We supply welding and cutting equipment to steel fabricators, shipyards and hire firms. Their welders now cut long plate edges and weld bevels by hand, and the edges need grinding. They need a portable, single-torch gas cutting carriage that drives itself along a track laid on the plate.

One person carries the carriage and each length of track, sets up in minutes and watches the cut from behind. It must travel either way, stay put when switched off, and roll freely by hand between cuts. The torch must stay where it is set. Sparks, slag and radiant heat come from below and from the torch side; use is indoors or under cover.

It must also cut circles off the track with our radius bar, which has two upright 12 mm pins, 120 mm apart. Our supply hoses bring their own flashback arrestors and non-return valves. Fuel is propane, sometimes acetylene; fuel unions are left-handed and marked to EN 560.

The maker builds workshop machinery. It has casting, machining, sheet metal, moulding, welding, finishing and electronics shops, and suppliers for forgings, springs, rubber and standard parts.

| Item | Target or limit |
|---|---|
| Volume | 3,000 a year |
| Travel speed | 50 to 750 mm/min |
| Straight run on two track lengths | at least 2.9 m |
| One track length | up to 2.1 m long, 240 mm wide, 11 kg |
| Carriage | up to 18 kg |
| Torch path | within 1 mm of the line |
| Torch adjustment | across 230 mm, height 40 mm, at least |
| Bevel | 45° each way |
| Steel plate | 5 to 100 mm, by changing nozzles |
| Mains | 220 V, 50 Hz, 45 W |
| Gas | oxygen 6 bar, fuel 0.5 bar |
| Gas inlets | 9/16-18 UNF, size B |

---

**What the cut asks for**

Cutting takes no force. The drive only overcomes rolling, the hoses and the cord, so steady speed matters more than pull. The structure has three cases to meet: the torch's weight at full reach, a hand leaning on it, and a wheel wedged by slag. Heat decides what may face the torch.

**Main choices**

| Choice | Taken | Set aside, and why |
|---|---|---|
| Track | Pierced 5 mm plate with two grooves | Unpierced plate: 14.9 kg a length, over the limit. Two loose rails: the user must set their spacing at every set-up |
| Reduction | Two worm stages | Spur gears at 5:1 need five stages for 1,050:1, and let the carriage roll |
| Motor | 24 V, isolated supply | A mains speed controller puts mains on the board and dial |
| Cross arm | 25 mm tube, 3.5 mm wall | Solid bar: 2.3 kg against 1.1 kg, much of it overhanging |
| Lift teeth | Separate rack on the tube | Teeth 2.25 mm deep would leave 0.2 mm of the tube's wall |
| Body | Die-cast shell | Folded sheet needs separate arches, lugs and bosses |

**Track and guidance**

A length is 1,800 mm long, 1,825 with its dovetail tongue, and 216 mm wide. Sixty-eight 50 mm holes take out 5.2 kg and leave 9.7 kg. The grooves are 6 mm wide, 2 mm deep and 184 mm apart. Ribs on all four wheels run in them with 0.3 mm of play each side. The ends stay open so that more lengths can be joined, and would let the carriage drive off. So a steel stop screws into each end of the run, 45 mm in, and stands 20 mm high in the pan's way. The wheels slip against it until the drive is switched off, and it comes out when a length is added.

Off the track, the rear castors swivel. Two sockets in the front lip take the radius bar's pins.

**From 4,200 r/min to a crawl**

On 60 mm wheels, 750 mm/min is 4 r/min. A 30 W, 4,200 r/min motor through 30 × 35 = 1,050:1 gives 4 × 188.5 = 754 mm/min.

The motor's 0.068 N m × 1,050 × 25 % efficiency ÷ 0.03 m gives 595 N at the treads. The wheels slip at an estimated 30 N, so the axle normally carries 0.9 N m. The surplus keeps the speed steady when the drag changes.

The worms lead at 4°, which holds the carriage when it is switched off. For the same reason it can't be pushed, so a dog clutch on the axle frees the wheels. Its 21 square dogs drop in within 188.5 ÷ 21 = 9 mm of travel. A 120° turn of the knob draws them back 2.4 mm, against 1.4 mm of engagement.

Ball bearings carry both worm shafts, and sintered bronze bushes carry the axle. In normal work the upright shaft takes 0.9 ÷ 0.0175 = 51 N of thrust.

**Holding the torch over the plate**

The crossbar slides in a seat on the column, and a block slides on the bar. Either one gives the torch its whole 263 mm stroke. Moving the block keeps the bar's tail short on the far side; moving the bar clears the plate.

Each slide has a 12-tooth pinion, at 37.7 mm a turn. Both keys run in one keyway under the bar, whose closed ends are the outer stops.

About 20 N hangs at the end, and another 17 N tips the carriage. So the bar sees up to about 37 N × 0.361 m = 13.4 N m, and 1.2 N m from its own overhang. With a section modulus of about 890 mm³ through the teeth and keyway, that is 16 MPa.

On the lift, a sprung brass pad gives an estimated 28 N of drag against 12 N of weight, so the torch stays where it is let go. The tilt is a 16 mm pin in a slit knuckle, with a dowel stop at 45° each way.

**Three gases, kept apart**

A forged distributor on the column feeds three needle valves. Three hoses, cut 545 to 560 mm long, run to the torch. The gases mix only in the nozzle, which seats on a cone under one nut and changes with two spanners, one of them on the torch body. The fuel gallery's plug seals on aluminium, because acetylene must not stand on copper.

**Sparks outside, mains inside**

A 2 mm steel shield stands on 7 mm spacers on the torch side. A pan covers the drive and the electrics from below, and an earthed baffle behind the vents carries the speed board. How hot the motor, supply and hoses get in a long cut isn't shown, and must be measured before release. Mains goes through socket, fuse and switch to a potted 24 V supply, and no further. The supply hangs on the side away from the torch, where its weight helps the balance. Wires are silicone insulated, and the low-voltage ones plug into the board. A second switch reverses the motor.

**Pieces at 3,000 a year**

| Family | Material | Process, and what it asks |
|---|---|---|
| Track | S235 | Laser; both grooves milled and the two holes for stops tapped in one set-up |
| Body, pan, gear case, lid, column, slides, lift holder, knuckle, torch holder, handwheels | A380 | Die-cast; draft, cored bosses, bores finished after casting |
| Worms, axle, clutch sleeve | 42CrMo4 | Turned; worm threads hardened |
| Worm wheels, slide keys | Phosphor bronze | Wheels turned and hobbed, keys milled |
| Wheels, pinions, small shafts, track stops | 11SMnPb30 | Turned; pinions hobbed |
| Bush carrier; castor stems | 6061; S235 | Turned |
| Crossbar, lift tube | S355 | Sawn tube, machined, ground, chromed |
| Castor forks | DC01 | Stamped |
| Clutch fork, shield | DC01 | Laser and bend |
| Panel | 5052 | Laser |
| Baffle, supply bracket | DX51D | Laser; bracket bent |
| Distributor | CW617N | Forged, drilled |
| Torch, nozzle core, unions, valves | C360 | Turned |
| Lift rack | C360 | Sawn flat bar, toothed |
| Springs; gasket; valve packings | Spring steel; NBR; PTFE | Coiled; die-cut; turned |
| Nozzle shell; valve needles | Copper; stainless 303 | Turned |
| Grip, clutch knob; valve knobs | Bakelite; PA6-GF30 | Moulded |

Motor, supply, coupling, bearings, switches, connectors, clips and screws are bought.

**Building and servicing it**

1. Fit the upright shaft in the gear case. Pass the axle in through a 38 mm bore with its wheel and clutch fitted, and close the bore with the bush carrier.
2. Add the input worm, coupling, motor, clutch fork and lid, then the road wheels.
3. Fit column, board, panel and supply to the body; raise the drive into it; add pan, castors and shield.
4. Add the slides, lift and torch, then the distributor, brazed beforehand, and the hoses. Test for leaks.
5. Trim the lowest and highest speeds on the track.

With the pan off, the board's plugs can be reached.

**Check against the brief**

| Target | Verdict |
|---|---|
| 50 to 750 mm/min | Gearing gives 754 at rated motor speed and 24 V. A board that gave only 22 V would miss the top at rated load, with 754 × 22 ÷ 24 = 691, so this one's transistor stays fully on at the top of the dial. Wires and contacts take an estimated 0.3 V at rated load, or 9 mm/min, and a cut loads the motor far less; both ends are to be tested |
| Run of 2.9 m | Met: 3.15 m between the stops, all wheels at least 23 mm inside the ends |
| Track length | Met: 1,825 × 216 mm, 9.7 kg |
| Carriage 18 kg | Met on its 16 kg budget, with the counterweight carried apart |
| Path within 1 mm | To be tested: play in grooves, axle, castors and track joint gives about 0.7 mm each side, and the track's straightness adds to it |
| Across 230 mm, height 40 mm | Met: 263 and 50 mm |
| Bevel 45° | The joint turns 45° each way. The torch must first be run in 100 mm for slack in the hoses, and slid 20 mm down in its ring to bring the tip from 21 to 7 mm above the plate; the hoses in that pose are to be tested |
| Plate 5 to 100 mm | To be tested; the nozzle fitted has a 1.2 mm jet, and thick plate needs larger ones, so nozzles with 1.6 and 2 mm jets must come in the box. The one drawn is a propane type, and acetylene needs its own. None of these others is drawn so far |
| 220 V, 45 W | Met by the sum, and to be tested at the socket. The motor's rated load, 24 V × 1.8 A = 43 W, would leave only 2 W for the supply's losses, but the wheels slip at 0.9 ÷ 1,050 ÷ 0.25 = 0.0034 N m on the motor, a twentieth of its rating. That is 1.5 W, plus losses of about 43 − 30 = 13 W at most. Stalled by a wedged wheel at the board's limit of 2.8 A, the motor takes up to 13 × (2.8 ÷ 1.8)² = 31 W; only the moment before can pass 45 W |
| Gas pressures | To be tested for leaks and flame |
| Gas inlets | Threads met: 9/16-18 UNF, fuel left-handed with a grooved nut; the seats are to be tested with standard size B fittings |
| Circles | Pins fit (sockets at least 12.2 mm); off the track the wheels run on their narrow ribs, and both driven wheels share one axle, so one scrubs; to be tested |

Trade-offs, some of which must still change:

- The leaning hand is missed: there is no ballast, and at full reach an estimated 17 N down on the torch lifts the far wheels. Each further 10 N there, 0.307 m outside the near groove, takes 3.1 N m of ballast, so the hand's force has to be settled first. A counterweight sized for a leaning hand must go on the far side, carried apart so that the carriage itself stays within 18 kg, and the bar, the column and the drive must be recalculated with it.
- With the torch right out and down, the hoses bend to about 27 mm at the valves, where 39 is usual. That bend is missed: they must be cut longer, by a length to be found in trials at full reach, and kept off the flame when the torch is run in.
- There is no emergency stop, and switching off leaves the gas on. A latching stop button must be added, whose release doesn't restart the drive, and one lever must shut oxygen and fuel together. Both are missed. To be worked out are a place for the button clear of the motor and wires under the panel, the circuit that waits for a fresh start, and a shut-off that keeps the gases apart.
- If slag wedges a wheel solid, slip no longer protects the gears. At the board's limit of 2.8 A the axle may then see 595 × 0.03 × 2.8 ÷ 1.8 = 28 N m, and the upright shaft 1.6 kN of thrust, where its 698 bearings have a static rating of only about 0.9 kN. This case is missed: the current limit must come down, and the bearings, teeth and keys be recalculated for it.
- The worm wheels are hobbed straight, without a throat, so their contact is smaller.

The model that follows doesn't have the counterweight, longer hoses, stop button, gas lever, lower current limit or further nozzles yet. I hold its release for these six and for the tests named above.

design.py (build123d, millimetres) builds the pieces and their assembly, and ends with product, the parts list, where each made piece names the folder of its shop programs. Its other words: bodies: what moves as one, the first standing still; joins: how the copies of a body hold; joints: a tree, each at 0 in the pose drawn; stops: copies that meet at the end of a range; couples: gears, screws, belts and cables; followers: pushed along until they touch; springs: their two ends; order: each copy with the way it comes from, and how far; show: about six seconds of the product at work; yearly: how many are made in a year; spec: the ratings, loads, sizes and flows of such a product; drives: what moves each axis; tools: tool points with their payload; harnesses: wires and cables with their ends, holds and runs, cut to length. Part 1 of 4:

FILE: design.py
"""Track-mounted oxy-fuel cutting carriage with one torch.

x runs along the track from the drive axle toward the handle, the torch hangs at -y, z is up.
A cast_ function gives a piece as it leaves its die, and its make_ function machines it.
Turned profiles are lists of (radius, z); a third number rounds that corner.
"""
import functools
import math

from build123d import *


# ---- Track
TRACK_L, TRACK_W, TRACK_T = 1800, 216, 5
TRACK_JOINT = -30
TRACK_HOLE, TRACK_PITCH, TRACK_ROW, TRACK_COUNT = 50, 65, 56, 23
GROOVE_W, GROOVE_DEPTH = 6, 2
TRACK_STOP_IN, TRACK_STOP_D, TRACK_STOP_H = 45, 20, 20
DOVETAIL_L, DOVETAIL_NECK, DOVETAIL_HEAD, DOVETAIL_PLAY = 25, 90, 110, 0.15

# ---- Wheels
WHEEL_SPACING, WHEEL_D, WHEEL_W, WHEEL_WEB, RIB_H = 160, 60, 24, 14, 1.5
WHEEL_Y = WHEEL_SPACING / 2
GROOVE_Y = WHEEL_Y + WHEEL_W / 2
AXLE_Z = TRACK_T + WHEEL_D / 2
CASTOR_X, CASTOR_D, CASTOR_TRAIL = 323, 36, 8
CASTOR_Z = TRACK_T + CASTOR_D / 2
CASTOR_SEAT, CASTOR_LOCK, CASTOR_TOP = 50, 63, 76
FORK_T, FORK_GAP, FORK_W, STEM_COLLAR = 2, 18, 22, 3

# ---- Body
WALL, RIM, KNEE, SHOULDER, DECK = 4, 42, 64, 90, 96
NOSE_X, BROW_X, TAIL_X, TAIL_DRAFT = -90, -36, 302, 3
NOSE_HALF, NOSE_TOP, BODY_HALF = 86, 77, 97
SILL_HALF, SILL_L, ARCH_R = 108, 215, 34.5
HANDLE_END, HANDLE_HALF, HANDLE_TOP, HANDLE_BAR = 360, 64, 95, 20
SHUT_OFF = 3  # the draft of walls below which the die's halves slide on each other
PAN_X, PAN_HALF, PAN_R, PAN_BOTTOM, PAN_WALL, PAN_EAR = -40, 78, 12, 9, 3, 4
AXLE_NOTCH_HALF, AXLE_NOTCH_TOP = 9, RIM + 1.5
LIP_SOCKETS, LIP_FOOT, LIP_BOSS_D = [(-65, -60), (-65, 60)], 52, 19
LIP_LOCK, LIP_SEAT, LIP_SCREW_L, LIP_SCREW_HEADING, LIP_SCREW_DIP = 65.5, 15, 12, 70, 41
PAN_SCREWS = [(x, side * y) for x, y in ((58, SILL_HALF - 5), (272, BODY_HALF - 5)) for side in (-1, 1)]
DRIVE_SCREWS = [(x, y) for x in (-19, 108) for y in (-55, 55)]
SHIELD_X, SHIELD_L, SHIELD_BOTTOM, SHIELD_TOP, SHIELD_T, SHIELD_GAP = 143, 216, 9, 69, 2, 7
SHIELD_BOLTS, SHIELD_BOLT_Z, SHIELD_SEAT = (SHIELD_X - 61, SHIELD_X + 61), 50, -107
SWITCH_AT = (112, -10, 107)
EARTH_AT, CLIP_AT = (272, 65, 72), (148, 42, 86)
SUPPLY_X, SUPPLY_Y, SUPPLY_Z, SUPPLY_L, SUPPLY_W, SUPPLY_H, SUPPLY_FOOT = 196, 69, 42, 109, 52, 33.5, 6
SUPPLY_HOLES = [(x, y) for x in (-49, 49) for y in (-16.5, 16.5)]
BRACKET_L, BRACKET_T, BRACKET_TOP, BRACKET_FOOT, BRACKET_FLANGE = 138, 2, 84, 20, 16
BRACKET_SCREWS = [Vector(SUPPLY_X + x, SUPPLY_Y - 9, BRACKET_TOP) for x in (-62, 62)]
PANEL_L, PANEL_W, PANEL_T, PANEL_SLOPE = 148, 118, 2, 6
PANEL = Location((215, 0, 104.5), (0, PANEL_SLOPE, 0))
PANEL_SCREWS = [(x, y) for x in (-67, 67) for y in (-52, 52)]
SOCKET_AT, FUSE_AT, DIAL_AT, REVERSER_AT = (6, 39), (-22, 39), (4, 0), (24, -40)
LAMP_AT, DIAL_TAB = (-48, -40), 9
BOARD_L, BOARD_W, BOARD_T, BOARD_HOLE, PILLAR_L = 110, 56, 1.6, 3.2, 8
BOARD_SCREWS = [(x, y) for x in (-38, 38) for y in (-22, 22)]
BAFFLE_T, BAFFLE_GAP, PILLAR_D = 1, 4, 4.2
BAFFLE_SCREWS = [(x, y) for x in (-38, 38) for y in (-7, 13)]
TAIL_WALL = Location((TAIL_X, 0, RIM), (0, -TAIL_DRAFT, 0)) * Plane((0, 0, 14), (0, -1, 0), (-1, 0, 0)).location
BAFFLE = TAIL_WALL * Pos(0, 0, WALL + BAFFLE_GAP)
BOARD = BAFFLE * Pos(0, 0, PILLAR_L)

# ---- Drive: two worm stages and a dog clutch
MODULE, BACKLASH, PRESSURE_ANGLE = 1, 0.15, 20
TOOTH_PITCH = math.pi * MODULE
WORM_D, WORM_L, FIRST_TEETH, OUTPUT_TEETH, FACE_W = 14, 18, 30, 35, 8
LEAD_ANGLE = math.degrees(math.atan(MODULE / WORM_D))
UPRIGHT_X, UPRIGHT_Y = (WORM_D + OUTPUT_TEETH * MODULE) / 2, -(WORM_D + FIRST_TEETH * MODULE) / 2
MOTOR_X, MOTOR_Z, MOTOR_D, MOTOR_L, MOTOR_SPIGOT, MOTOR_FLANGE, MOTOR_SHAFT = 120, 57, 68, 116, 30, 4, 21
MOTOR_SCREWS = [(y, z) for y in (-36, 36) for z in (-15, 15)]
CASE_X, CASE_HALF, CASE_FLANGE, CASE_BOTTOM, CASE_FLOOR, CASE_TOP = -27, 49, 62, 12.5, 15.5, 78
GASKET_T, LID_TOP, LID_BEARING, BUSH_Y = 0.5, 82, 66, 51
FRONT_BEARING_X, REAR_BEARING_X, END_FLOAT = 52, 74, 0.1
COUPLING_D, COUPLING_L, COUPLING_HUB, SHAFT_FLAT = 16, 18, 6, 2.5
COUPLING_X = MOTOR_X - MOTOR_SHAFT + COUPLING_HUB - COUPLING_L
CARRIER_BORE, CARRIER_D, CARRIER_T, CARRIER_FLAT, CARRIER_SCREW_R = 38, 56, 4, 21, 23.5
LID_Z = CASE_TOP + GASKET_T
LID_SCREWS = [(x, y) for x in (22, 86) for y in (-55.5, 55.5)]
LID_DOWELS = [(40, -55.5), (68, 55.5)]
CLUTCH_X, CLUTCH_Y, CLUTCH_TURN, CAM_R, CAM_THROW, PAST_CENTRE = 98, 28, 120, 5, 2, 5
LEVER_X, LEVER_Z, LEVER_T, ROD_FOOT, ROD_SHOULDER = 49, 56, 3, 52, 72
HUB_Y, DOG_Y, TINE_Y, FORK_PLAY, SLEEVE_END, SPRING_END = -31, -8, 14, 0.4, 18, 34.5
DOG_TEETH, DOG_PLAY, DOG_INNER, DOG_OUTER, DOG_RISE, DOG_RELIEF, DOG_COLLAR = 21, 0.1, 13, 16, 0.7, 1.2, 4
KNOB_Z, KNOB_PIN, KNOB_STOP_R = DECK + 0.5, 4, 15.5
STOCK, WASHER_T = 0.5, 1.6

# ---- Column, crossbar and slides
COLUMN_X, COLUMN_D, COLUMN_BORE, COLUMN_FOOT, COLUMN_TOP, FLANGE_D, FLANGE_T = 10, 40, 30, 98, 189, 76, 7
COLUMN_SCREWS = [(9 * math.cos(math.radians(a)), 9 * math.sin(math.radians(a))) for a in (90, 210, 330)]
BAR_X, BAR_Z, BAR_D, BAR_WALL, BAR_L = -45, 149, 25, 3.5, 600
BLOCK_Y, BLOCK_L, SEAT_L, SLEEVE_D = -359, 54, 76, 36
BAR_END = BLOCK_Y - BLOCK_L / 2
BAR_RUN_OUT, TORCH_RUN_IN, BEVEL_RUN_IN = 30, 233.5, 100
TORCH_STROKE, LIFT_RANGE, TILT_RANGE = TORCH_RUN_IN + BAR_RUN_OUT, (-7, 43), (-45, 45)
CROSS_RANGE, BLOCK_RANGE = (-BAR_RUN_OUT, TORCH_RUN_IN), (0, TORCH_STROKE)
PINION_TEETH, PINION_SHIFT, PINION_W, PINION_LEAN = 12, 0.4, 16, 45
PINION_R = PINION_TEETH * MODULE / 2
BAR_PITCH_LINE = BAR_D / 2 - MODULE
PINION_OFFSET = BAR_PITCH_LINE + PINION_R + PINION_SHIFT
HOUSING_D, HOUSING_TOP, HUB_START, HUB_PIN = 23, 28, 33, 39
HANDWHEEL_D, HANDWHEEL_L, LIFT_WHEEL_D, LIFT_WHEEL_L = 48, 34, 33, 26
SEAT_KEY_Y, BLOCK_KEY_Y, KEY_L, KEY_W, KEY_DEPTH, KEY_PLAY, PEG_D = 27, -15, 16, 6, 2, 0.03, 3.5
EAR_OFFSET, EAR_Y, EAR_SEAT, SLIT = -25, 16, 6, 2
LUG_END, LUG_HALF, LUG_SEAT, LUG_SCREW_X, LUG_SCREW_Y, LUG_SLIT, LUG_COLLAR = -29, 7.5, 5, -22, 10, 1, 8
SLIDE_PLAY = 0.08
LEAN = Rot(0, -PINION_LEAN, 0)
SEAT_REACH, CLAMP_BOTTOM, CLAMP_TOP, CLAMP_EAR = COLUMN_X - BAR_X, -26, 24, 29

# ---- Lift, tilt and torch
PIVOT_REACH, PIVOT_D, PIVOT_T, PIVOT_FACE, ARM_BACK = 45, 28, 16, 2, 3.6
PIVOT_BACK, TORCH_Y = PIVOT_T - PIVOT_FACE, BLOCK_Y - PIVOT_FACE - PIVOT_T / 2
TUBE_X, TUBE_D, TUBE_BORE, TUBE_BOTTOM, TUBE_TOP = 29, 22, 17, 77, 232
HOLDER_D, HOLDER_BOTTOM, HOLDER_TOP, HOLDER_BAND, HOLDER_EAR, HOLDER_SEAT = 31, -18, 27, 11, 22, 15
EAR_RIB_T, EAR_RIB_HALF, EAR_RIB_ROOT = 6.5, 14.5, 3
DRAG_Z, DRAG_PAD_L, DRAG_SPRING_D, DRAG_WIRE, DRAG_SPRING_L, DRAG_PLUG_L = 3, 4, 8, 1.3, 11, 8
RACK_BACK, RACK_T, RACK_W, RACK_BOTTOM, RACK_L = 10, 6, 8, 89, 132
RACK_SCREWS, RACK_SCREW_SEAT = (97, 204), 8.6
RACK_STOP = BAR_Z + HOLDER_TOP - LIFT_RANGE[0] + 2.8
LIFT_PINION_X, LIFT_PINION_Z = RACK_BACK + RACK_T - MODULE + PINION_R + PINION_SHIFT, 2
GRIP_Z, GRIP_D, GRIP_L = 257, 32, 60
TILT_Z, TILT_PIN_D, KNUCKLE_D, KNUCKLE_HALF, KNUCKLE_EAR, KNUCKLE_PIN = 67, 16, 28, 17, -18, 16
KNUCKLE_TOP = BAR_Z + HOLDER_BOTTOM - LIFT_RANGE[1] - TILT_Z
TILT_STOP_R, TILT_STOP_D, TILT_CROSS_PIN = 11, 3, 32
TORCH_REACH, TORCH_D, TORCH_HEX, TORCH_FOOT, TORCH_L, TIP_Z = 70, 30, 32, 44, 74, 12
RING_HALF, RING_EAR, WING_SEAT = 13, 25, 9
TORCH_PORTS, TORCH_PORT_R = (180, 60, 300), 12  # cutting oxygen, preheat oxygen, fuel

# ---- Gas distributor
GAS_Z, GALLERY_Y, GALLERY_FRONT, GALLERY_BACK, RISER_TOP = 200, 12, 28, {1: -30, -1: -22}, 19
VALVES = [(-14, GALLERY_Y, -110), (7, GALLERY_Y, 90), (12, -GALLERY_Y, -84)]  # x, y and the heading of the spindle
VALVE_Z, VALVE_TOP, NEEDLE_PITCH, NEEDLE_LIFT, KNOB_SEAT = 247, 19, 0.75, 1.5, 31
STUB_L, INLET_L, TAIL_L, HOSE_D = 13, 15, 26, 13
UNION_SEAT, UNION_COLLAR, COLLAR_BACK = 9, 10.4, 3.5
INLET_D, INLET_PITCH = 14.29, 1.411  # 9/16-18 UNF, size B gas fitting
INLET_SEAT, INLET_COLLAR = 11, 12.65  # the seat's mouth and the tail's collar of size B, CGA 022 and 023

X, Y, Z, ORIGIN = Vector(1, 0, 0), Vector(0, 1, 0), Vector(0, 0, 1), Vector(0, 0, 0)
BASE = (Align.CENTER, Align.CENTER, Align.MIN)
CUT = Mode.SUBTRACT
COARSE = {3: 0.5, 4: 0.7, 5: 0.8, 6: 1, 8: 1.25, 10: 1.5, 12: 1.75}


# ================================================================ Features
def tan(degrees):
    return math.tan(math.radians(degrees))


def polar(radius, degrees, z=0):
    return Vector(radius * math.cos(math.radians(degrees)), radius * math.sin(math.radians(degrees)), z)


def place(at, along=Z, x=None):
    """A location with its z along a direction."""
    return Plane(origin=at, x_dir=x, z_dir=along).location


def point(location, *at):
    return (location * Pos(*at)).position


def way(location, direction):
    return point(location, *direction) - location.position


def outline(corners):
    """A sketch through corners; a third number rounds that corner."""
    with BuildSketch() as sketch:
        Polygon(*[c[:2] for c in corners], align=None)
        for corner in corners:
            if len(corner) > 2:
                fillet(sketch.vertices().sort_by_distance((*corner[:2], 0))[0], corner[2])
    return sketch.sketch


def two_sided(corners):
    """An outline through corners and through their mirror images about x."""
    return outline(corners + [(x, -y, *radius) for x, y, *radius in reversed(corners)])


def oblong(x0, x1, half, radius, y=0):
    return outline([(x0, y - half, radius), (x1, y - half, radius), (x1, y + half, radius), (x0, y + half, radius)])


def pad(sketch, location, height, angle, edge=0, mode=Mode.ADD):
    """A drafted extrusion that narrows away from its sketch, with its far edge rounded."""
    with BuildPart() as feature:
        extrude(sketch, amount=height)
        draft(feature.faces().sort_by(Axis.Z)[1:-1], Plane.XY, angle)
        if edge:
            fillet(feature.faces().sort_by(Axis.Z)[-1].edges(), edge)
    add(location * feature.part, mode=mode)


def across(corners, y0, y1, mode=Mode.ADD):
    """A side view (x, z), extruded from y0 to y1."""
    extrude(Plane.XZ.offset(-y0) * outline(corners), amount=y1 - y0, dir=Y, mode=mode)


def spun(profile, location=Location(), mode=Mode.ADD):
    with BuildPart() as feature:
        revolve(Plane.XZ * outline(profile), Axis.Z)
    add(location * feature.part, mode=mode)


def boss(at, along, d, height, draft=2, edge=0, mode=Mode.ADD):
    """A round boss or cored hole, d across at its root."""
    tip = (d / 2 - height * tan(draft), height)
    spun([(0, 0), (d / 2, 0), (*tip, edge) if edge else tip, (0, height)], place(at, along), mode)


def block(x0, x1, y0, y1, z0, z1, mode=Mode.ADD, location=Location()):
    with Locations(location * Pos(x0, y0, z0)):
        Box(x1 - x0, y1 - y0, z1 - z0, align=Align.MIN, mode=mode)


def hexagon(flats, z0, z1, mode=Mode.INTERSECT):
    with BuildSketch(Plane.XY.offset(z0)) as sketch:
        RegularPolygon(flats / 2, 6, major_radius=False)
    extrude(sketch.sketch, amount=z1 - z0, mode=mode)


def keyseat(at, out, along, length, width):
    """A round-ended slot whose floor lies at a point."""
    with BuildSketch(Plane(at, along, out)) as sketch:
        SlotOverall(length, width)
    extrude(sketch.sketch, amount=2 * width, mode=CUT)


def hole(at, along, d, depth, **more):
    """One hole. More words: flat (a flat floor), fit (reamed or bored), cored (its size as cast), sink, tap, tap_depth, pitch."""
    return dict(at=Vector(at), along=Vector(along).normalized(), d=d, depth=depth, **more)


def tapped(at, along, size, thread, depth=None, pitch=None):
    pitch = pitch or COARSE[size]
    return hole(at, along, round(size - pitch, 2), depth or thread + 3 * pitch, tap=size, tap_depth=thread, pitch=pitch)


def moved(location, holes):
    return [dict(h, at=point(location, *h["at"]), along=way(location, h["along"])) for h in holes]


def drill(holes):
    cutters = []
    for h in holes:
        r, depth = h["d"] / 2, h["depth"]
        mouth = [(r, 0)]
        if "tap" in h:
            mouth = [(h["tap"] / 2, 0), (h["tap"] / 2, h["tap_depth"]), (r, h["tap_depth"])]
        if "sink" in h:
            mouth = [(h["sink"] / 2, 0), (r, h["sink"] / 2 - r)]
        tip = 0 if h.get("flat") else r / tan(59)
        cutters.append(place(h["at"], h["along"]) * turned([(0, 0), *mouth, (r, depth), (0, depth + tip)]))
    if cutters:
        add(cutters, mode=CUT)


def side_core(at, out, face_d, d, depth, draft=1):
    """A die's slide: it forms an end face, face_d across, and a tapered hole behind it."""
    return dict(at=Vector(at), out=Vector(out), face_d=face_d, d=d, depth=depth, draft=draft)


def core_out(cores):
    for c in cores:
        boss(c["at"], -c["out"], c["d"], c["depth"], c["draft"], mode=CUT)


def groove(radius, floor, z0, z1):
    return [(radius, z0), (floor, z0), (floor, z1), (radius, z1)]


def turned(profile, flats=0, holes=()):
    """A piece from round or hexagon bar."""
    with BuildPart() as piece:
        revolve(Plane.XZ * outline(profile), Axis.Z)
        if flats:
            hexagon(flats, min(c[1] for c in profile), max(c[1] for c in profile))
        drill(holes)
    return piece.part


def gear_outline(teeth, shift=0, helix=0):
    """Involute teeth, one of them on +x."""
    alpha = math.radians(PRESSURE_ANGLE)
    pitch = teeth * MODULE / 2 / math.cos(math.radians(helix))
    base, root, tip = pitch * math.cos(alpha), pitch + (shift - 1.25) * MODULE, teeth * MODULE / 2 + (shift + 1) * MODULE
    thick = TOOTH_PITCH / 2 + 2 * shift * MODULE * math.tan(alpha) - BACKLASH

    def half(r):
        roll = math.acos(min(base / r, 1))
        return math.degrees(thick / 2 / pitch + math.tan(alpha) - alpha - math.tan(roll) + roll)

    start, step = max(base, root), 360 / teeth
    flank = (start, (2 * start + tip) / 3, (start + 2 * tip) / 3, tip)
    with BuildSketch() as sketch:
        with BuildLine():
            for a in (k * step for k in range(teeth)):
                for side in (-1, 1):
                    Spline(*[polar(r, a + side * half(r)) for r in flank])
                    if root < start:
                        Line(polar(root, a + side * half(root)), polar(start, a + side * half(start)))
                ThreePointArc(polar(tip, a - half(tip)), polar(tip, a), polar(tip, a + half(tip)))
                ThreePointArc(polar(root, a + half(root)), polar(root, a + step / 2), polar(root, a + step - half(root)))
        make_face()
    return sketch.sketch


def worm_wheel_teeth(teeth):  # a worm wheel is throated; these teeth are hobbed straight through
    twist = math.degrees(FACE_W * tan(LEAD_ANGLE) / (teeth * MODULE / 2))
    section = Pos(0, 0, -FACE_W / 2) * Rot(0, 0, -twist / 2) * gear_outline(teeth, helix=LEAD_ANGLE).face()
    add(Solid.extrude_linear_with_rotation(section, (0, 0, -FACE_W / 2), (0, 0, FACE_W), twist))


def worm_thread():
    """One right-hand start; the groove's middle passes +x at z = 0."""
    root, top = WORM_D / 2 - 1.25 * MODULE, WORM_D / 2 + 1.2 * MODULE
    wide = [TOOTH_PITCH / 4 + (r - WORM_D / 2) * tan(PRESSURE_ANGLE) for r in (root, top)]
    section = Plane.XZ * outline([(root, -wide[0]), (top, -wide[1]), (top, wide[1]), (root, wide[0])])
    with BuildPart() as turn:
        with BuildLine() as path:
            Helix(TOOTH_PITCH, TOOTH_PITCH, WORM_D / 2)
        sweep(section, path.line, is_frenet=True)
    for k in range(-4, 4):
        add(Pos(0, 0, k * TOOTH_PITCH) * turn.part, mode=CUT)


def dog_gap(inset=0):
    """The corners of the gap between two dogs, whose flanks are radial."""
    inner, outer = DOG_INNER - 0.5, DOG_OUTER + 0.5 + inset
    return [polar(r, side * 90 / DOG_TEETH) + Y * side * (DOG_PLAY / 2 - inset) for r, side in ((outer, 1), (inner, 1), (inner, -1), (outer, -1))]


def face_teeth(location):
    """Square dogs on a ring that faces up a location's z, with a gap on its x; no torque can push them apart."""
    with BuildSketch(Plane(location).offset(-DOG_RISE)) as gaps:
        with PolarLocations(0, DOG_TEETH):
            Polygon(*dog_gap(), align=None)
    extrude(gaps.sketch, amount=2 * DOG_RISE, mode=CUT)


def rack_teeth(plane, gaps):
    """Tooth gaps along a plane's x, at whole pitches from its origin on the pitch line; the teeth point along its y."""
    root, tip = -1.25 * MODULE, 0.92 * MODULE
    teeth = [(k * TOOTH_PITCH + side * (TOOTH_PITCH / 4 + h * tan(PRESSURE_ANGLE)), h) for k in gaps for side, h in ((-1, tip), (-1, root), (1, root), (1, tip))]
    extrude(plane.offset(-BAR_D / 2) * outline([*teeth, (teeth[-1][0], 2), (teeth[0][0], 2)]), amount=BAR_D, mode=CUT)


def below(z):
    """Where a sketch lies that is extruded downward; it is symmetric about y = 0."""
    return place((0, 0, z), -Z, X)


# ================================================================ Track
def track_outline():
    neck, head, play = DOVETAIL_NECK / 2, DOVETAIL_HEAD / 2, DOVETAIL_PLAY
    side = [(-DOVETAIL_L, -head, 4), (0, -neck, 3), (0, -TRACK_W / 2, 2), (TRACK_L, -TRACK_W / 2, 2),
            (TRACK_L, -neck - play, 4), (TRACK_L - DOVETAIL_L - play, -head - 1.4 * play, 3)]
    return outline(side + [(x, -y, r) for x, y, r in reversed(side)])


TRACK_HOLES = [(TRACK_L / 2 + (k - (count - 1) / 2) * TRACK_PITCH, y)
               for y, count in ((-TRACK_ROW, TRACK_COUNT), (0, TRACK_COUNT - 1), (TRACK_ROW, TRACK_COUNT)) for k in range(count)]


TRACK_STOP_TAPS = [tapped((x, 0, TRACK_T), -Z, 10, TRACK_T + 1, pitch=1) for x in (TRACK_STOP_IN, TRACK_L - TRACK_STOP_IN)]


def make_track():
    with BuildPart() as track:
        with BuildSketch():
            add(track_outline())
            with Locations(*TRACK_HOLES):
                Circle(TRACK_HOLE / 2, mode=CUT)
        extrude(amount=TRACK_T)
        for y in (-GROOVE_Y, GROOVE_Y):
            block(0, TRACK_L, y - GROOVE_W / 2, y + GROOVE_W / 2, TRACK_T - GROOVE_DEPTH, TRACK_T, CUT)
        drill(TRACK_STOP_TAPS)
    return track.part


TRACK_STOP = [(0, 0.5 - TRACK_T), (4.5, 0.5 - TRACK_T), (5, 1 - TRACK_T), *groove(5, 4.3, -1, 0)[:3], (TRACK_STOP_D / 2, 0),
              (TRACK_STOP_D / 2, TRACK_STOP_H - 1), (TRACK_STOP_D / 2 - 1, TRACK_STOP_H), (0, TRACK_STOP_H)]
TRACK_STOP_HOLE = hole((0, -TRACK_STOP_D / 2, TRACK_STOP_H / 2), Y, 5, TRACK_STOP_D + 1)  # for a bar to turn it


def make_track_stop():
    """It screws into the end of the track, in the way of the pan."""
    return turned(TRACK_STOP, holes=[TRACK_STOP_HOLE])


# ================================================================ Body
def hood(inset):
    """The main shell, with sloping flanks and a lip that falls and narrows toward the front."""
    with BuildPart() as shell:
        for x, half, top in ((NOSE_X - 2, NOSE_HALF, NOSE_TOP), (BROW_X, BODY_HALF, SHOULDER), (TAIL_X + 2, BODY_HALF, SHOULDER)):
            side = [(half - inset, RIM), (half - 1 - inset, KNEE - inset / 4, 30 - inset),
                    (half - 1 - (top - KNEE) / 2 - 0.625 * inset, top - inset, 8 - inset)]
            with BuildSketch(Plane.YZ.offset(x)):
                add(outline(side + [(-c[0], *c[1:]) for c in reversed(side)]))
        loft(ruled=True)
        split(bisect_by=Plane((NOSE_X + inset, 0, RIM), z_dir=(1, 0, -tan(SHUT_OFF))))
        split(bisect_by=Plane(TAIL_WALL).offset(inset))
        fillet([e for e in shell.faces().sort_by(Axis.X)[0].edges() if e.center().Z > RIM + 1], 5.5 - inset)
        fillet([e for e in shell.faces().sort_by(Axis.X)[-1].edges() if e.center().Z > RIM + 1], 7 - inset)
    return shell.part


def sill(inset):
    """A wheel arch, running on along the flank."""
    reach, slope = 38, 20
    radius = ARCH_R + WALL + reach * tan(slope) - 1.1 * inset
    with BuildPart() as arch:
        with BuildSketch(mode=Mode.PRIVATE) as side:
            SlotCenterToCenter(SILL_L, 2 * radius)
        pad(side.sketch, place((SILL_L / 2, SILL_HALF - reach, AXLE_Z), Y, X), reach + 2, slope)
        split(bisect_by=Plane((0, SILL_HALF - inset, RIM), z_dir=(0, -1, -tan(SHUT_OFF))))
        fillet(arch.faces().sort_by(Axis.Y)[-1].edges(), 1.5 if inset else 3)
        split(bisect_by=Plane.XY.offset(RIM))
    return arch.part


def shell_form(inset):
    """Hood, arches, deck and the wedge under the panel: the outside, or with an inset the inside."""
    with BuildPart() as form:
        add(hood(inset))
        arch = sill(inset)
        add([arch, arch.mirror(Plane.XZ)])
        step = 1.15 * inset
        pad(oblong(BROW_X - 2 + step, TAIL_X - 8 - step, 80 - step, 16 - step), Pos(0, 0, DECK - 12), 12 - inset, 30, 2)
        grow = 22 * tan(25) + 1 - 1.1 * inset
        pad(oblong(-PANEL_L / 2 - grow, PANEL_L / 2 + grow, PANEL_W / 2 + grow, 7 + grow), PANEL * Pos(0, 0, -22), 22 - inset, 25)
    return form.part


def handle_form(inset):
    """The loop of the handle, rising toward its bar; with an inset, the channel under it."""
    with BuildPart() as loop:
        pad(oblong(TAIL_X - 60, HANDLE_END - inset, HANDLE_HALF - inset, 24 - inset), Pos(0, 0, RIM), 60, SHUT_OFF)
        gap = HANDLE_BAR - 2.4 - inset
        pad(oblong(TAIL_X - 45, HANDLE_END - gap, HANDLE_HALF - gap, 8 + inset), below(RIM + 61), 62, 3.5, mode=CUT)
        split(bisect_by=Plane((HANDLE_END - 10, 0, HANDLE_TOP - inset), z_dir=(tan(7), 0, -1)))
        fillet(loop.faces().sort_by(Axis.Z)[-1].edges(), 6 - inset)
        split(bisect_by=Plane((TAIL_X + 1 if inset else TAIL_X - 14, 0, RIM), z_dir=(1, 0, -tan(1.5))))
    return loop.part


KNOB_STOPS = [Vector(CLUTCH_X, CLUTCH_Y, DECK) + polar(KNOB_STOP_R, a) for a in (-15, CLUTCH_TURN + 15)]
LIP_LUGS = [Location((x, y, LIP_FOOT), math.copysign(LIP_SCREW_HEADING, y)) for x, y in LIP_SOCKETS]
# The wing screws slant down from their lugs, so that the wings turn clear of the lip's skirt.
LIP_SCREW = Plane((0, 0, LIP_LOCK - LIP_FOOT), Y, (1, 0, -tan(LIP_SCREW_DIP)))
LIP_LOCKS = [lug * LIP_SCREW.location for lug in LIP_LUGS]


def lip_lug():
    """It stands out from a socket's boss and carries the thread; its face is square to the screw."""
    with BuildPart() as lug:
        pad(oblong(0, 13.5, 4.5, 2), Location(), SHOULDER - LIP_FOOT, -1.2)
        split(bisect_by=LIP_SCREW.offset(LIP_SEAT), keep=Keep.BOTTOM)
    return lug.part


@functools.cache
def body_skin():
    """All that the cavity half of the die encloses, down to the parting at the rim."""
    with BuildPart() as skin:
        add(shell_form(0))
        add(handle_form(0))
        boss((COLUMN_X, 0, DECK - 1), Z, FLANGE_D + 4, COLUMN_FOOT + STOCK + 1 - DECK, 10, 2.5)
        pad(oblong(-11.5, 11.5, 9, 4), Pos(*SWITCH_AT[:2], DECK - 1), SWITCH_AT[2] + 1 - DECK, 3, 1.5)
        for stop in KNOB_STOPS:
            boss(stop, Z, 4, 4, 2, 1)
        for side in (-1, 1):  # castor lugs
            lug = Pos(CASTOR_X, side * GROOVE_Y, RIM)
            boss(lug.position, Z, 24, CASTOR_TOP - RIM, SHUT_OFF, 2)
            pad(oblong(-38, -6, 4.5, 2.5), lug * Rot(0, 0, side * 35), CASTOR_TOP - RIM - 3, SHUT_OFF)
            boss((CASTOR_X, side * GROOVE_Y, CASTOR_TOP), -Z, 9.4, CASTOR_TOP - CASTOR_SEAT, 1, mode=CUT)
        for x, y in LIP_SOCKETS:  # sockets for the radius bar
            boss((x, y, SHOULDER), -Z, 13.6, SHOULDER - LIP_FOOT, 1, mode=CUT)
    return skin.part


@functools.cache
def body_room():
    """All that the core half of the die fills."""
    with BuildPart() as rails:
        pad(oblong(PAN_X - 1.2, TAIL_X + 30, PAN_HALF + 1.2, PAN_R + 1.2), below(DECK), DECK - RIM, 1.2)
        pad(oblong(PAN_X + 3.5, TAIL_X + 40, PAN_HALF - 3.5, PAN_R - 3.5), Pos(0, 0, RIM), DECK - RIM, 1.2, mode=CUT)
    with BuildPart() as room:
        add(shell_form(WALL))
        across([(NOSE_X - 5, RIM), (-43, RIM), (-47, 58, 8), (-84, 62), (NOSE_X - 5, 62)], -110, 110)  # under the lip
        for y0, y1 in ((-SILL_HALF - 2, -100), (100, SILL_HALF + 2)):  # wheel openings
            across([(-ARCH_R, 0), (42, 0), (39, AXLE_Z + ARCH_R, 3), (-ARCH_R, AXLE_Z + ARCH_R, ARCH_R)], y0, y1)
        split(bisect_by=Plane.XY.offset(RIM))
        add(rails.part, mode=CUT)
        across([(-AXLE_NOTCH_HALF, RIM), (AXLE_NOTCH_HALF, RIM), (6, AXLE_NOTCH_TOP, 3), (-6, AXLE_NOTCH_TOP, 3)], -PAN_HALF - 1, PAN_HALF + 1)  # the rails clear the axle
        hanging = [*[(x, y, LIP_FOOT, LIP_BOSS_D) for x, y in LIP_SOCKETS], *[(x, y, RIM, 8) for x, y in PAN_SCREWS],
                   *[(x, y, LID_TOP - STOCK, 13) for x, y in DRIVE_SCREWS], *[(*at, 8) for at in (EARTH_AT, CLIP_AT, *BRACKET_SCREWS)],
                   *[(*point(PANEL, x, y, -9), 9) for x, y in PANEL_SCREWS], *[(x, SHIELD_SEAT + 3, RIM + 2, 10.5) for x in SHIELD_BOLTS]]
        for x, y, z, d in hanging:
            boss((x, y, z), Z, d, 118 - z, -1.5, mode=CUT)
        add([at * lip_lug() for at in LIP_LUGS], mode=CUT)
        for x, y in PAN_SCREWS:
            boss((x, y, RIM), Z, 3, 8, 2)
        for x, y in DRIVE_SCREWS:
            boss((x, y, LID_TOP - STOCK), Z, 6, 11, 2)
        pad(oblong(-59, 59, 53, 5), Pos(PANEL.position.X, 0, 88), 26, 2)  # window under the panel
        pad(oblong(-8.5, 8.5, 6, 2), Pos(*SWITCH_AT[:2], 88), SWITCH_AT[2] - 3 - 88, 3)
        across([(TAIL_X + 0.5, RIM), (HANDLE_END + 5, RIM), (HANDLE_END + 5, 80), (336, 79, 10), (305, 68, 8)], -66, 66)
        add(handle_form(WALL))
        for y0, y1 in ((-110, -65), (65, 110)):  # under the castor lugs
            across([(TAIL_X + 0.6, RIM), (340, RIM), (340, CASTOR_SEAT), (TAIL_X + 2, CASTOR_SEAT)], y0, y1)
        for k in range(6):  # vents
            pad(oblong(TAIL_X - 10, TAIL_X + 6, 2.8, 1, 10 * k - 25), Pos(0, 0, RIM), 22, 2)
    return room.part


def cast_body():
    with BuildPart() as body:
        add(body_skin())
        add(body_room(), mode=CUT)
    return body.part


BODY_TOP_HOLES = [*[hole((x, y, DECK), -Z, 6.6, 16, sink=13.6) for x, y in DRIVE_SCREWS],
                  *[hole((COLUMN_X + x, y, COLUMN_FOOT), -Z, 6.6, 8) for x, y in COLUMN_SCREWS],
                  hole((CLUTCH_X, CLUTCH_Y, DECK), -Z, 9, 6), hole(SWITCH_AT, -Z, 6.2, 4)]
BODY_UNDER_HOLES = [*[hole((x, y, LID_TOP - STOCK), Z, 16, STOCK, flat=True) for x, y in DRIVE_SCREWS],
                    *[tapped((x, y, RIM), Z, 4, 10) for x, y in PAN_SCREWS], tapped(EARTH_AT, Z, 4, 10), tapped(CLIP_AT, Z, 4, 10),
                    *[tapped(at, Z, 4, 7.2, 8.4) for at in BRACKET_SCREWS],
                    *[hole((CASTOR_X, y, CASTOR_SEAT), Z, 10, 28, fit=True) for y in (-GROOVE_Y, GROOVE_Y)]]
BODY_SHIELD_HOLES = [h for x in SHIELD_BOLTS for h in (hole((x, SHIELD_SEAT - 2, SHIELD_BOLT_Z), Y, 13, 2, flat=True),
                                                     tapped((x, SHIELD_SEAT, SHIELD_BOLT_Z), Y, 6, 12, 14))]
BODY_JIG_HOLES = [*moved(PANEL, [tapped((x, y, 0), -Z, 4, 11, 12.5) for x, y in PANEL_SCREWS]),
                  *moved(TAIL_WALL, [hole((x, y, 0), Z, 3.4, 5) for x, y in BAFFLE_SCREWS]),
                  *[tapped((CASTOR_X + 11.5, y, CASTOR_LOCK), -X, 6, 10, 11.5) for y in (-GROOVE_Y, GROOVE_Y)],
                  *[tapped(point(at, 0, 0, LIP_SEAT), way(at, -Z), 5, 11, 13) for at in LIP_LOCKS]]


def make_body():
    with BuildPart() as body:
        add(cast_body())
        boss((COLUMN_X, 0, COLUMN_FOOT), Z, FLANGE_D + 6, 2, 0, mode=CUT)
        drill(BODY_TOP_HOLES + BODY_UNDER_HOLES + BODY_SHIELD_HOLES + BODY_JIG_HOLES)
    return body.part


PAN_DEPTH, PAN_DRAFT = RIM - PAN_BOTTOM, 9


def pan_skin():
    with BuildPart() as skin:
        pad(oblong(PAN_X, TAIL_X, PAN_HALF, PAN_R), below(RIM), PAN_DEPTH, PAN_DRAFT, 4.5)
        pad(oblong(TAIL_X - 2.5, TAIL_X + 0.1, 58, 1), below(RIM), 2, 1.5)  # land for the gate
        for x, y in PAN_SCREWS:
            if y > 0:
                pad(oblong(x - 8, x + 8, y + 5, 6), below(RIM), PAN_EAR, 3)
    return skin.part


def make_pan():
    with BuildPart() as pan:
        add(pan_skin())
        pad(oblong(PAN_X + PAN_WALL, TAIL_X - PAN_WALL, PAN_HALF - PAN_WALL, PAN_R - PAN_WALL), below(RIM), PAN_DEPTH - PAN_WALL, PAN_DRAFT, 1.5, CUT)
        across([(-AXLE_NOTCH_HALF, RIM), (-8.2, AXLE_Z - 8.2, 8), (8.2, AXLE_Z - 8.2, 8), (AXLE_NOTCH_HALF, RIM)], -PAN_HALF - 1, PAN_HALF + 1, CUT)  # axle notches
        for x, y in PAN_SCREWS:
            boss((x, y, RIM), -Z, 5, PAN_EAR, 3, mode=CUT)
    return pan.part


DIAL_TICKS = [[Vector(*DIAL_AT) + polar(r, 30 * k + 30) for r in (15, 20)] for k in range(11)]


def panel_outline():
    with BuildSketch() as sketch:
        RectangleRounded(PANEL_L, PANEL_W, 7)
        tab = (DIAL_AT[0], DIAL_AT[1] + DIAL_TAB)
        for at, d in ((SOCKET_AT, 20.2), (FUSE_AT, 12.2), (DIAL_AT, 10.2), (tab, 3), (REVERSER_AT, 12.2), (LAMP_AT, 10.2), *[(s, 4.5) for s in PANEL_SCREWS]):
            with Locations(at):
                Circle(d / 2, mode=CUT)
    return sketch.sketch


def make_panel():
    with BuildPart() as panel:
        extrude(panel_outline(), amount=PANEL_T)
        for a, b in DIAL_TICKS:
            block(0, (b - a).length, -0.1, 0.1, PANEL_T - 0.3, PANEL_T, CUT, place(a, Z, b - a))
    return panel.part


def baffle_outline():
    with BuildSketch() as sketch:
        RectangleRounded(BOARD_L, BOARD_W, 4)
        with Locations(*BOARD_SCREWS, *BAFFLE_SCREWS):
            Circle(PILLAR_D / 2, mode=CUT)
    return sketch.sketch


def make_vent_baffle():
    """An earthed plate behind the vents, which carries the board; air goes round it, sparks and wires don't."""
    with BuildPart() as baffle:
        extrude(baffle_outline(), amount=BAFFLE_T)
    return baffle.part


BRACKET_KNEE = BRACKET_TOP - 2 * BRACKET_T
BRACKET_HOLES = [(at.X - SUPPLY_X, SUPPLY_Y - at.Y - BRACKET_T) for at in BRACKET_SCREWS]
BRACKET_TAPS = [tapped((x, SUPPLY_Z + y, BRACKET_T), -Z, 3, BRACKET_T + 1) for x, y in SUPPLY_HOLES]


def make_supply_bracket():
    """It lies on its back, y upward; its flange hangs under the deck."""
    half, width = BRACKET_L / 2, BRACKET_FLANGE - BRACKET_T
    with BuildPart() as bracket:
        extrude(outline([(-half, BRACKET_FOOT, 4), (half, BRACKET_FOOT, 4), (half, BRACKET_KNEE), (-half, BRACKET_KNEE)]), amount=BRACKET_T)
        revolve(bracket.faces().sort_by(Axis.Y)[-1], Axis((0, BRACKET_KNEE, 2 * BRACKET_T), X), 90)
        with BuildSketch(Plane((0, BRACKET_TOP, 2 * BRACKET_T), X, -Y)):
            add(outline([(-half, 0), (half, 0), (half, width, 4), (-half, width, 4)]))
            with Locations(*BRACKET_HOLES):
                Circle(2.25, mode=CUT)
        extrude(amount=BRACKET_T)
        drill(BRACKET_TAPS)
    return bracket.part


SHIELD_LIP, SHIELD_BEND, SHIELD_HOLE = 8, 30, 6.6
SHIELD_KNEE = SHIELD_BOTTOM + 9


def make_heat_shield():
    """It lies on its inner face, y up the carriage's side; the lower edge is turned in."""
    with BuildPart() as shield:
        extrude(outline([(-SHIELD_L / 2, SHIELD_KNEE), (SHIELD_L / 2, SHIELD_KNEE), (SHIELD_L / 2, SHIELD_TOP, 5), (-SHIELD_L / 2, SHIELD_TOP, 5)]), amount=SHIELD_T)
        hinge = Axis((0, SHIELD_KNEE, -SHIELD_T), X)
        revolve(shield.faces().sort_by(Axis.Y)[0], hinge, SHIELD_BEND)
        edge = SHIELD_KNEE - SHIELD_LIP
        lip = outline([(-SHIELD_L / 2, edge, 3), (SHIELD_L / 2, edge, 3), (SHIELD_L / 2, SHIELD_KNEE), (-SHIELD_L / 2, SHIELD_KNEE)])
        extrude(lip.rotate(hinge, SHIELD_BEND), amount=SHIELD_T)
        with Locations(*[(x - SHIELD_X, SHIELD_BOLT_Z) for x in SHIELD_BOLTS]):
            Hole(SHIELD_HOLE / 2)
    return shield.part


# ================================================================ Gear case and drive
def cast_gear_case():
    top, rear = CASE_TOP + STOCK, MOTOR_X + 1.5
    with BuildPart() as case:
        pad(oblong(CASE_X, rear, CASE_HALF, 8), below(top), top - CASE_BOTTOM, 1, 3)
        pad(oblong(CASE_X - 1, rear + 0.5, CASE_FLANGE, 7), below(top), 6.5, 2)
        pad(oblong(-16, 16, BUSH_Y + 1.3, 2.5), below(top), top - CASE_FLOOR - 3, 1)  # pads for the axle bush and the carrier
        pad(oblong(CASE_X + 0.5, -CASE_X - 0.5, 6, 2.5), Pos(0, BUSH_Y - 4.5, 0) * below(top), top - CASE_BOTTOM, 1)
        for x, y in DRIVE_SCREWS:
            boss((x, y - math.copysign(0.8, y), top - 6), -Z, 14.5, 6, 3, 1)
        pad(oblong(CASE_X + WALL, MOTOR_X - 5, CASE_HALF - WALL, 5), below(top), top - CASE_FLOOR, 1.2, 1.5, CUT)
        floor = CASE_FLOOR - 1
        bridge = MOTOR_Z - 13  # a hollow bridge carries the two pedestals of the input worm
        pad(oblong(FRONT_BEARING_X - 4, REAR_BEARING_X + 10, 16.3, 3), Pos(0, 0, floor), bridge - floor, 1.5)
        pad(oblong(FRONT_BEARING_X - 0.5, REAR_BEARING_X + 6.5, 12.8, 2.5), Pos(0, 0, CASE_BOTTOM), bridge - WALL - CASE_BOTTOM, 1.5, 1, CUT)
        for x0, x1 in ((FRONT_BEARING_X - 2.5, FRONT_BEARING_X + 5.4), (REAR_BEARING_X + 0.2, REAR_BEARING_X + 9.1)):
            pad(oblong(x0, x1, 15.3, 2.5), Pos(0, 0, bridge), MOTOR_Z + 15 - bridge, 1.2)
        boss((UPRIGHT_X, UPRIGHT_Y, floor), Z, 24.4, 6, 3)
        boss((UPRIGHT_X, UPRIGHT_Y, floor + 6), -Z, 18, 4.5, 3, mode=CUT)
        for x, z, lead in ((LEVER_X, LEVER_Z, 3.8), (CLUTCH_X, ROD_FOOT, 5.2)):  # hollow posts for the fork and the clutch rod
            boss((x, CLUTCH_Y, floor), Z, 14.5, z + STOCK - floor, 1.5)
            boss((x, CLUTCH_Y, CASE_BOTTOM), Z, 7, z - 15 - CASE_BOTTOM, 2, 1, CUT)
            boss((x, CLUTCH_Y, z + STOCK), -Z, lead, 10, 3, mode=CUT)
        for x, y in DRIVE_SCREWS:
            boss((x, y, top), -Z, 4.6, 10, 2, mode=CUT)
    return case.part


CASE_TOP_HOLES = [*[tapped((x, y, CASE_TOP), -Z, 6, 14, 16) for x, y in DRIVE_SCREWS],
                  *[tapped((x, y, CASE_TOP), -Z, 4, 8, 9.5) for x, y in LID_SCREWS],
                  *[hole((x, y, CASE_TOP), -Z, 4, 8, fit=True) for x, y in LID_DOWELS],
                  *[hole((x, CLUTCH_Y, z + STOCK), -Z, 16, STOCK, flat=True) for x, z in ((LEVER_X, LEVER_Z), (CLUTCH_X, ROD_FOOT))],
                  tapped((LEVER_X, CLUTCH_Y, LEVER_Z), -Z, 5, 9), hole((CLUTCH_X, CLUTCH_Y, ROD_FOOT), -Z, 6, 10, fit=True),
                  hole((UPRIGHT_X, UPRIGHT_Y, CASE_FLOOR + STOCK), -Z, 16, 1.2, flat=True),
                  hole((UPRIGHT_X, UPRIGHT_Y, CASE_FLOOR + 5), -Z, 19, 5, flat=True, fit=True, sink=20)]
CARRIER_AT = place((0, BUSH_Y, AXLE_Z), Y, Z)
CARRIER_SCREWS, CARRIER_FACING = [polar(CARRIER_SCREW_R, a) for a in (0, 120, 240)], 63
CASE_SIDE_HOLES = [*moved(CARRIER_AT, [hole(ORIGIN, -Z, CARRIER_BORE, 9, flat=True, fit=True, sink=CARRIER_BORE + 1),
                                       *[tapped(at, -Z, 4, 9.2, 10.5) for at in CARRIER_SCREWS]]),
                   hole((0, -BUSH_Y - 2, AXLE_Z), Y, 28, 2, flat=True), hole((0, 9 - BUSH_Y, AXLE_Z), -Y, 18, 12, fit=True)]
CASE_REAR_HOLES = [hole((MOTOR_X, 0, MOTOR_Z), -X, MOTOR_SPIGOT, 8, flat=True, fit=True),
                   hole((REAR_BEARING_X + 9.2, 0, MOTOR_Z), -X, 22, 11, flat=True, fit=True, sink=23.6),
                   hole((FRONT_BEARING_X + 6, 0, MOTOR_Z), -X, 21, 6, flat=True, fit=True), hole((FRONT_BEARING_X, 0, MOTOR_Z), -X, 18, 5, flat=True),
                   *[tapped((MOTOR_X, y, MOTOR_Z + z), -X, 4, 8, 9.5) for y, z in MOTOR_SCREWS]]
CIRCLIP_GROOVE = hole((REAR_BEARING_X + 6 + END_FLOAT, 0, MOTOR_Z), X, 23, 1.1, flat=True)  # DIN 472


def make_gear_case():
    with BuildPart() as case:
        add(cast_gear_case())
        split(bisect_by=Plane.XY.offset(CASE_TOP), keep=Keep.BOTTOM)
        split(bisect_by=Plane.YZ.offset(MOTOR_X), keep=Keep.BOTTOM)
        keyseat((0, BUSH_Y, AXLE_Z - 2 - CARRIER_FACING / 2), Y, Z, 2 * CARRIER_FACING, CARRIER_FACING)  # the carrier's face
        drill([*CASE_TOP_HOLES, *CASE_SIDE_HOLES, *CASE_REAR_HOLES, CIRCLIP_GROOVE])
    return case.part


CARRIER_SPIGOT = CARRIER_BORE / 2 - 0.01
BUSH_CARRIER = [(10, -7), (CARRIER_SPIGOT - 0.8, -7), (CARRIER_SPIGOT, -6.2), (CARRIER_SPIGOT, 0), (CARRIER_D / 2, 0), (CARRIER_D / 2, CARRIER_T - 0.5),
                (CARRIER_D / 2 - 0.5, CARRIER_T), (10.5, CARRIER_T), (10, CARRIER_T - 0.5)]
CARRIER_HOLES = [hole(at + Z * CARRIER_T, -Z, 4.5, CARRIER_T + 0.5) for at in CARRIER_SCREWS]


def make_bush_carrier():
    """It closes the bore through which the axle goes in, with its worm wheel and clutch fitted."""
    with BuildPart() as carrier:
        spun(BUSH_CARRIER)
        split(bisect_by=Plane.YZ.offset(-CARRIER_FLAT))
        drill(CARRIER_HOLES)
    return carrier.part


LID_OUTLINE = (CASE_X - 1, MOTOR_X - 0.5, CASE_FLANGE, 7)


def cast_gear_lid():
    with BuildPart() as lid:
        pad(oblong(*LID_OUTLINE), Pos(0, 0, LID_Z), LID_TOP - LID_Z, 3)
        boss((UPRIGHT_X, UPRIGHT_Y, LID_Z), -Z, 27, LID_Z - LID_BEARING, 2, 0.8)
        boss((UPRIGHT_X, UPRIGHT_Y, LID_BEARING), Z, 16.6, LID_Z - LID_BEARING, 3, 1.5, CUT)
        boss((CLUTCH_X, CLUTCH_Y, LID_Z), -Z, 16, LID_Z - ROD_SHOULDER - 0.3, 3, 0.8)
        boss((CLUTCH_X, CLUTCH_Y, ROD_SHOULDER), Z, 7.2, 6, 3, 1, CUT)
    return lid.part


LID_HOLES = [hole((UPRIGHT_X, UPRIGHT_Y, LID_BEARING), Z, 19, 6.3, flat=True, fit=True, sink=20),
             hole((CLUTCH_X, CLUTCH_Y, ROD_SHOULDER + 0.3), Z, 8, 12, fit=True, sink=9),
             *[hole((x, y, LID_Z), Z, 6.6, 5) for x, y in DRIVE_SCREWS], *[hole((x, y, LID_Z), Z, 4.5, 5) for x, y in LID_SCREWS],
             *[hole((x, y, LID_Z), Z, 4.05, 5.5, fit=True) for x, y in LID_DOWELS]]


def make_gear_lid():
    with BuildPart() as lid:
        add(cast_gear_lid())
        drill(LID_HOLES)
    return lid.part


GASKET_WINDOW = (CASE_X + WALL, MOTOR_X - 5, CASE_HALF - WALL, 5)
GASKET_HOLES = [*[(at, 6.6) for at in DRIVE_SCREWS], *[(at, 4.5) for at in LID_SCREWS + LID_DOWELS]]


def make_gasket():
    with BuildPart() as gasket:
        with BuildSketch():
            add(oblong(*LID_OUTLINE))
            add(oblong(*GASKET_WINDOW), mode=CUT)
            for at, d in GASKET_HOLES:
                with Locations(at):
                    Circle(d / 2, mode=CUT)
        extrude(amount=GASKET_T)
    return gasket.part


WORM_TIP = WORM_D / 2 + MODULE
WORM_BLANK = [(5.5, -WORM_L / 2), (WORM_TIP, 1.5 - WORM_L / 2), (WORM_TIP, WORM_L / 2 - 1.5), (5.5, WORM_L / 2), (5.5, 15)]
FRONT_SEAT, REAR_SEAT, INPUT_END = (x - UPRIGHT_X for x in (FRONT_BEARING_X, REAR_BEARING_X, COUPLING_X + COUPLING_HUB))
SEAT_8, SEAT_10, SEAT_12 = 8.012 / 2, 10.01 / 2, 12.01 / 2  # bearing seats, m5
INPUT_GROOVE, INPUT_FLAT_L = (FRONT_SEAT + 5, FRONT_SEAT + 6.1), 8  # DIN 471
INPUT_WORM = [(0, -WORM_L / 2), *WORM_BLANK, (7.4, 17), (7.4, FRONT_SEAT), (SEAT_12, FRONT_SEAT), *groove(SEAT_12, 5.75, *INPUT_GROOVE),
              (SEAT_12, FRONT_SEAT + 9), (5.9, FRONT_SEAT + 9.5), (5.9, REAR_SEAT), (SEAT_10, REAR_SEAT), (SEAT_10, REAR_SEAT + 6), (4.5, REAR_SEAT + 6.5),
              (2.99, REAR_SEAT + 6.5), (2.99, INPUT_END - 0.5), (2.5, INPUT_END), (0, INPUT_END)]


def make_input_worm():
    """Its thrust goes one way into the front pedestal's shoulder, the other way into the rear pedestal's circlip."""
    with BuildPart() as worm:
        spun(INPUT_WORM, Rot(0, 0, 45))
        worm_thread()
        block(-3, 3, SHAFT_FLAT, 3, INPUT_END - INPUT_FLAT_L, INPUT_END, CUT)
    return worm.part

SHAFT_FOOT, SHAFT_SEAT, SHAFT_TOP = CASE_FLOOR - AXLE_Z, MOTOR_Z - FACE_W / 2 - AXLE_Z, LID_BEARING + 6 - AXLE_Z
WORM_SHAFT = [(0, SHAFT_FOOT), (3.5, SHAFT_FOOT), (SEAT_8, SHAFT_FOOT + 0.5), (SEAT_8, SHAFT_FOOT + 6), (5.5, SHAFT_FOOT + 6), *WORM_BLANK, (7, 16.5),
              (7, SHAFT_SEAT), (SEAT_8, SHAFT_SEAT), (SEAT_8, SHAFT_TOP - 0.5), (3.5, SHAFT_TOP), (0, SHAFT_TOP)]
SHAFT_KEY = dict(at=(2.8, 0, SHAFT_SEAT + 6.5), out=X, along=Z, length=10, width=2)  # DIN 6885


def make_worm_shaft():
    with BuildPart() as shaft:
        spun(WORM_SHAFT, Rot(0, 0, 45))
        worm_thread()
        keyseat(**SHAFT_KEY)
    return shaft.part


FIRST_HUB = [(4, -3.6), (4.4, -4), (8, -4), (8, LID_BEARING - MOTOR_Z - 0.5), (5.75, LID_BEARING - MOTOR_Z - 0.5), (5.75, LID_BEARING - MOTOR_Z), (4, LID_BEARING - MOTOR_Z)]
FIRST_KEYWAY = dict(w=2, to=5)


def make_first_wheel():
    with BuildPart() as wheel:
        worm_wheel_teeth(FIRST_TEETH)
        Hole(6)
        spun(FIRST_HUB)
        block(0, FIRST_KEYWAY["to"], -1, 1, -5, 10, CUT)
    return wheel.part


HUB_BACK, DOG_PLANE = HUB_Y - UPRIGHT_Y, DOG_Y - UPRIGHT_Y
HUB_FRONT = DOG_PLANE - DOG_RELIEF
OUTPUT_HUB = [(6, HUB_BACK), (11.5, HUB_BACK), (12, HUB_BACK + 0.5), (12, FACE_W / 2), (DOG_OUTER, FACE_W / 2), (DOG_OUTER, DOG_PLANE + DOG_RISE),
              (DOG_INNER, DOG_PLANE + DOG_RISE), (DOG_INNER, HUB_FRONT), (6.3, HUB_FRONT), (6, HUB_FRONT - 0.3)]


def make_output_wheel():
    with BuildPart() as wheel:
        worm_wheel_teeth(OUTPUT_TEETH)
        Hole(9)
        spun(OUTPUT_HUB)
        face_teeth(Pos(0, 0, DOG_PLANE))
    return wheel.part


AXLE_END, AXLE_THREAD, AXLE_STEP = WHEEL_Y + WHEEL_W + 1, WHEEL_Y + WHEEL_WEB - 0.5, DOG_Y - DOG_RELIEF + 0.1
SMALL_CLIP, LARGE_CLIP = -BUSH_Y - 4.25, BUSH_Y + CARRIER_T + 3.15
AXLE_SMALL, AXLE_LARGE = 5.98, 6.98
AXLE_TIP = [(4.99, WHEEL_Y), (4.99, AXLE_THREAD - 0.4), (4.6, AXLE_THREAD), (3.1, AXLE_THREAD), (3.1, AXLE_THREAD + 2), (4, AXLE_THREAD + 2),
            (4, AXLE_END - 0.8), (3.2, AXLE_END), (0, AXLE_END)]
AXLE = [*[(r, -z) for r, z in reversed(AXLE_TIP)], (AXLE_SMALL - 0.15, -WHEEL_Y), (AXLE_SMALL, 0.6 - WHEEL_Y), *groove(AXLE_SMALL, 5.75, SMALL_CLIP, SMALL_CLIP + 1.1),
        *groove(AXLE_SMALL, 5, HUB_Y - 1.35, HUB_Y - 0.1), (AXLE_SMALL, AXLE_STEP), (AXLE_LARGE - 0.3, AXLE_STEP), (AXLE_LARGE, AXLE_STEP + 0.6),
        *groove(AXLE_LARGE, 6, SPRING_END, SPRING_END + 1.35), *groove(AXLE_LARGE, 6.7, LARGE_CLIP, LARGE_CLIP + 1.1),
        (AXLE_LARGE, WHEEL_Y - 0.6), (AXLE_LARGE - 0.15, WHEEL_Y), *AXLE_TIP]
AXLE_KEYS = [dict(at=(4, 0, 4), out=X, along=Z, length=16, width=5),
             *[dict(at=(3.2, 0, side * (WHEEL_Y + 6.5)), out=X, along=Z, length=10, width=3) for side in (-1, 1)]]  # DIN 6885


def make_axle():
    with BuildPart() as axle:
        spun(AXLE)
        for key in AXLE_KEYS:
            keyseat(**key)
    return axle.part


SLEEVE_FACE, SLEEVE_NECK = DOG_Y + DOG_RELIEF, (DOG_Y + DOG_COLLAR, TINE_Y)
CLUTCH_SLEEVE = [(7, SLEEVE_FACE + 0.5), (7.5, SLEEVE_FACE), (DOG_INNER, SLEEVE_FACE), (DOG_INNER, DOG_Y - DOG_RISE), (DOG_OUTER, DOG_Y - DOG_RISE),
                 *groove(DOG_OUTER, 11.5, *SLEEVE_NECK), (DOG_OUTER, SLEEVE_END - 0.5), (DOG_OUTER - 0.5, SLEEVE_END), (7.5, SLEEVE_END), (7, SLEEVE_END - 0.5)]
SLEEVE_TEETH = place(Z * DOG_Y, -Z, polar(1, 180 / DOG_TEETH))
SLEEVE_KEYWAY = dict(w=5.1, to=9.3)


def make_clutch_sleeve():
    with BuildPart() as sleeve:
        spun(CLUTCH_SLEEVE)
        face_teeth(SLEEVE_TEETH)
        block(0, SLEEVE_KEYWAY["to"], -SLEEVE_KEYWAY["w"] / 2, SLEEVE_KEYWAY["w"] / 2, DOG_Y, SLEEVE_END, CUT)
    return sleeve.part


SPRING_D, SPRING_WIRE, SPRING_L = 22, 1.8, SPRING_END - SLEEVE_END  # 54 N, which drops the dogs into mesh


def make_clutch_spring():
    return make_ring(SPRING_D - 2 * SPRING_WIRE, SPRING_D, SPRING_L)


TINE_HALF, TINE_GAP = 18, 12.8
LEVER_EDGE, LEVER_DROP = TINE_Y + LEVER_T - CLUTCH_Y, LEVER_Z - AXLE_Z - LEVER_T
CAM_CENTRE = polar(CAM_THROW, PAST_CENTRE - 90 - CLUTCH_TURN)  # freed, the eccentric stands past centre against its stop


def lever_plate():
    """The fork's arm about its pivot; with the clutch in, the tail stands clear of the cam, so that the teeth seat."""
    front, back, tail, cam = -LEVER_X - TINE_HALF, -LEVER_X + TINE_HALF, CLUTCH_X - LEVER_X + 6, CAM_CENTRE.Y - CAM_R - FORK_PLAY
    with BuildSketch() as sketch:
        add(outline([(front, LEVER_EDGE), (back, LEVER_EDGE), (back, -6, 1.5), (0, -8.5, 10), (36, -8.5, 5), (42, -13, 5), (tail, -13, 2), (tail, cam, 2),
                     (42, cam, 5), (34, 3, 10), (8, 9, 10), (-8, 9, 10), (front, 4, 3)]))
        Circle(3.6, mode=CUT)
    return sketch.sketch


def lever_tines():
    """The tines, hanging from the end of the bend."""
    end = -LEVER_DROP - 5
    with BuildSketch() as sketch:
        add(outline([(-TINE_HALF, end, 2), (TINE_HALF, end, 2), (TINE_HALF, 0), (-TINE_HALF, 0)]))
        with Locations((0, -LEVER_DROP - 10)):
            SlotCenterToCenter(20, 2 * TINE_GAP, rotation=90, mode=CUT)
    return sketch.sketch
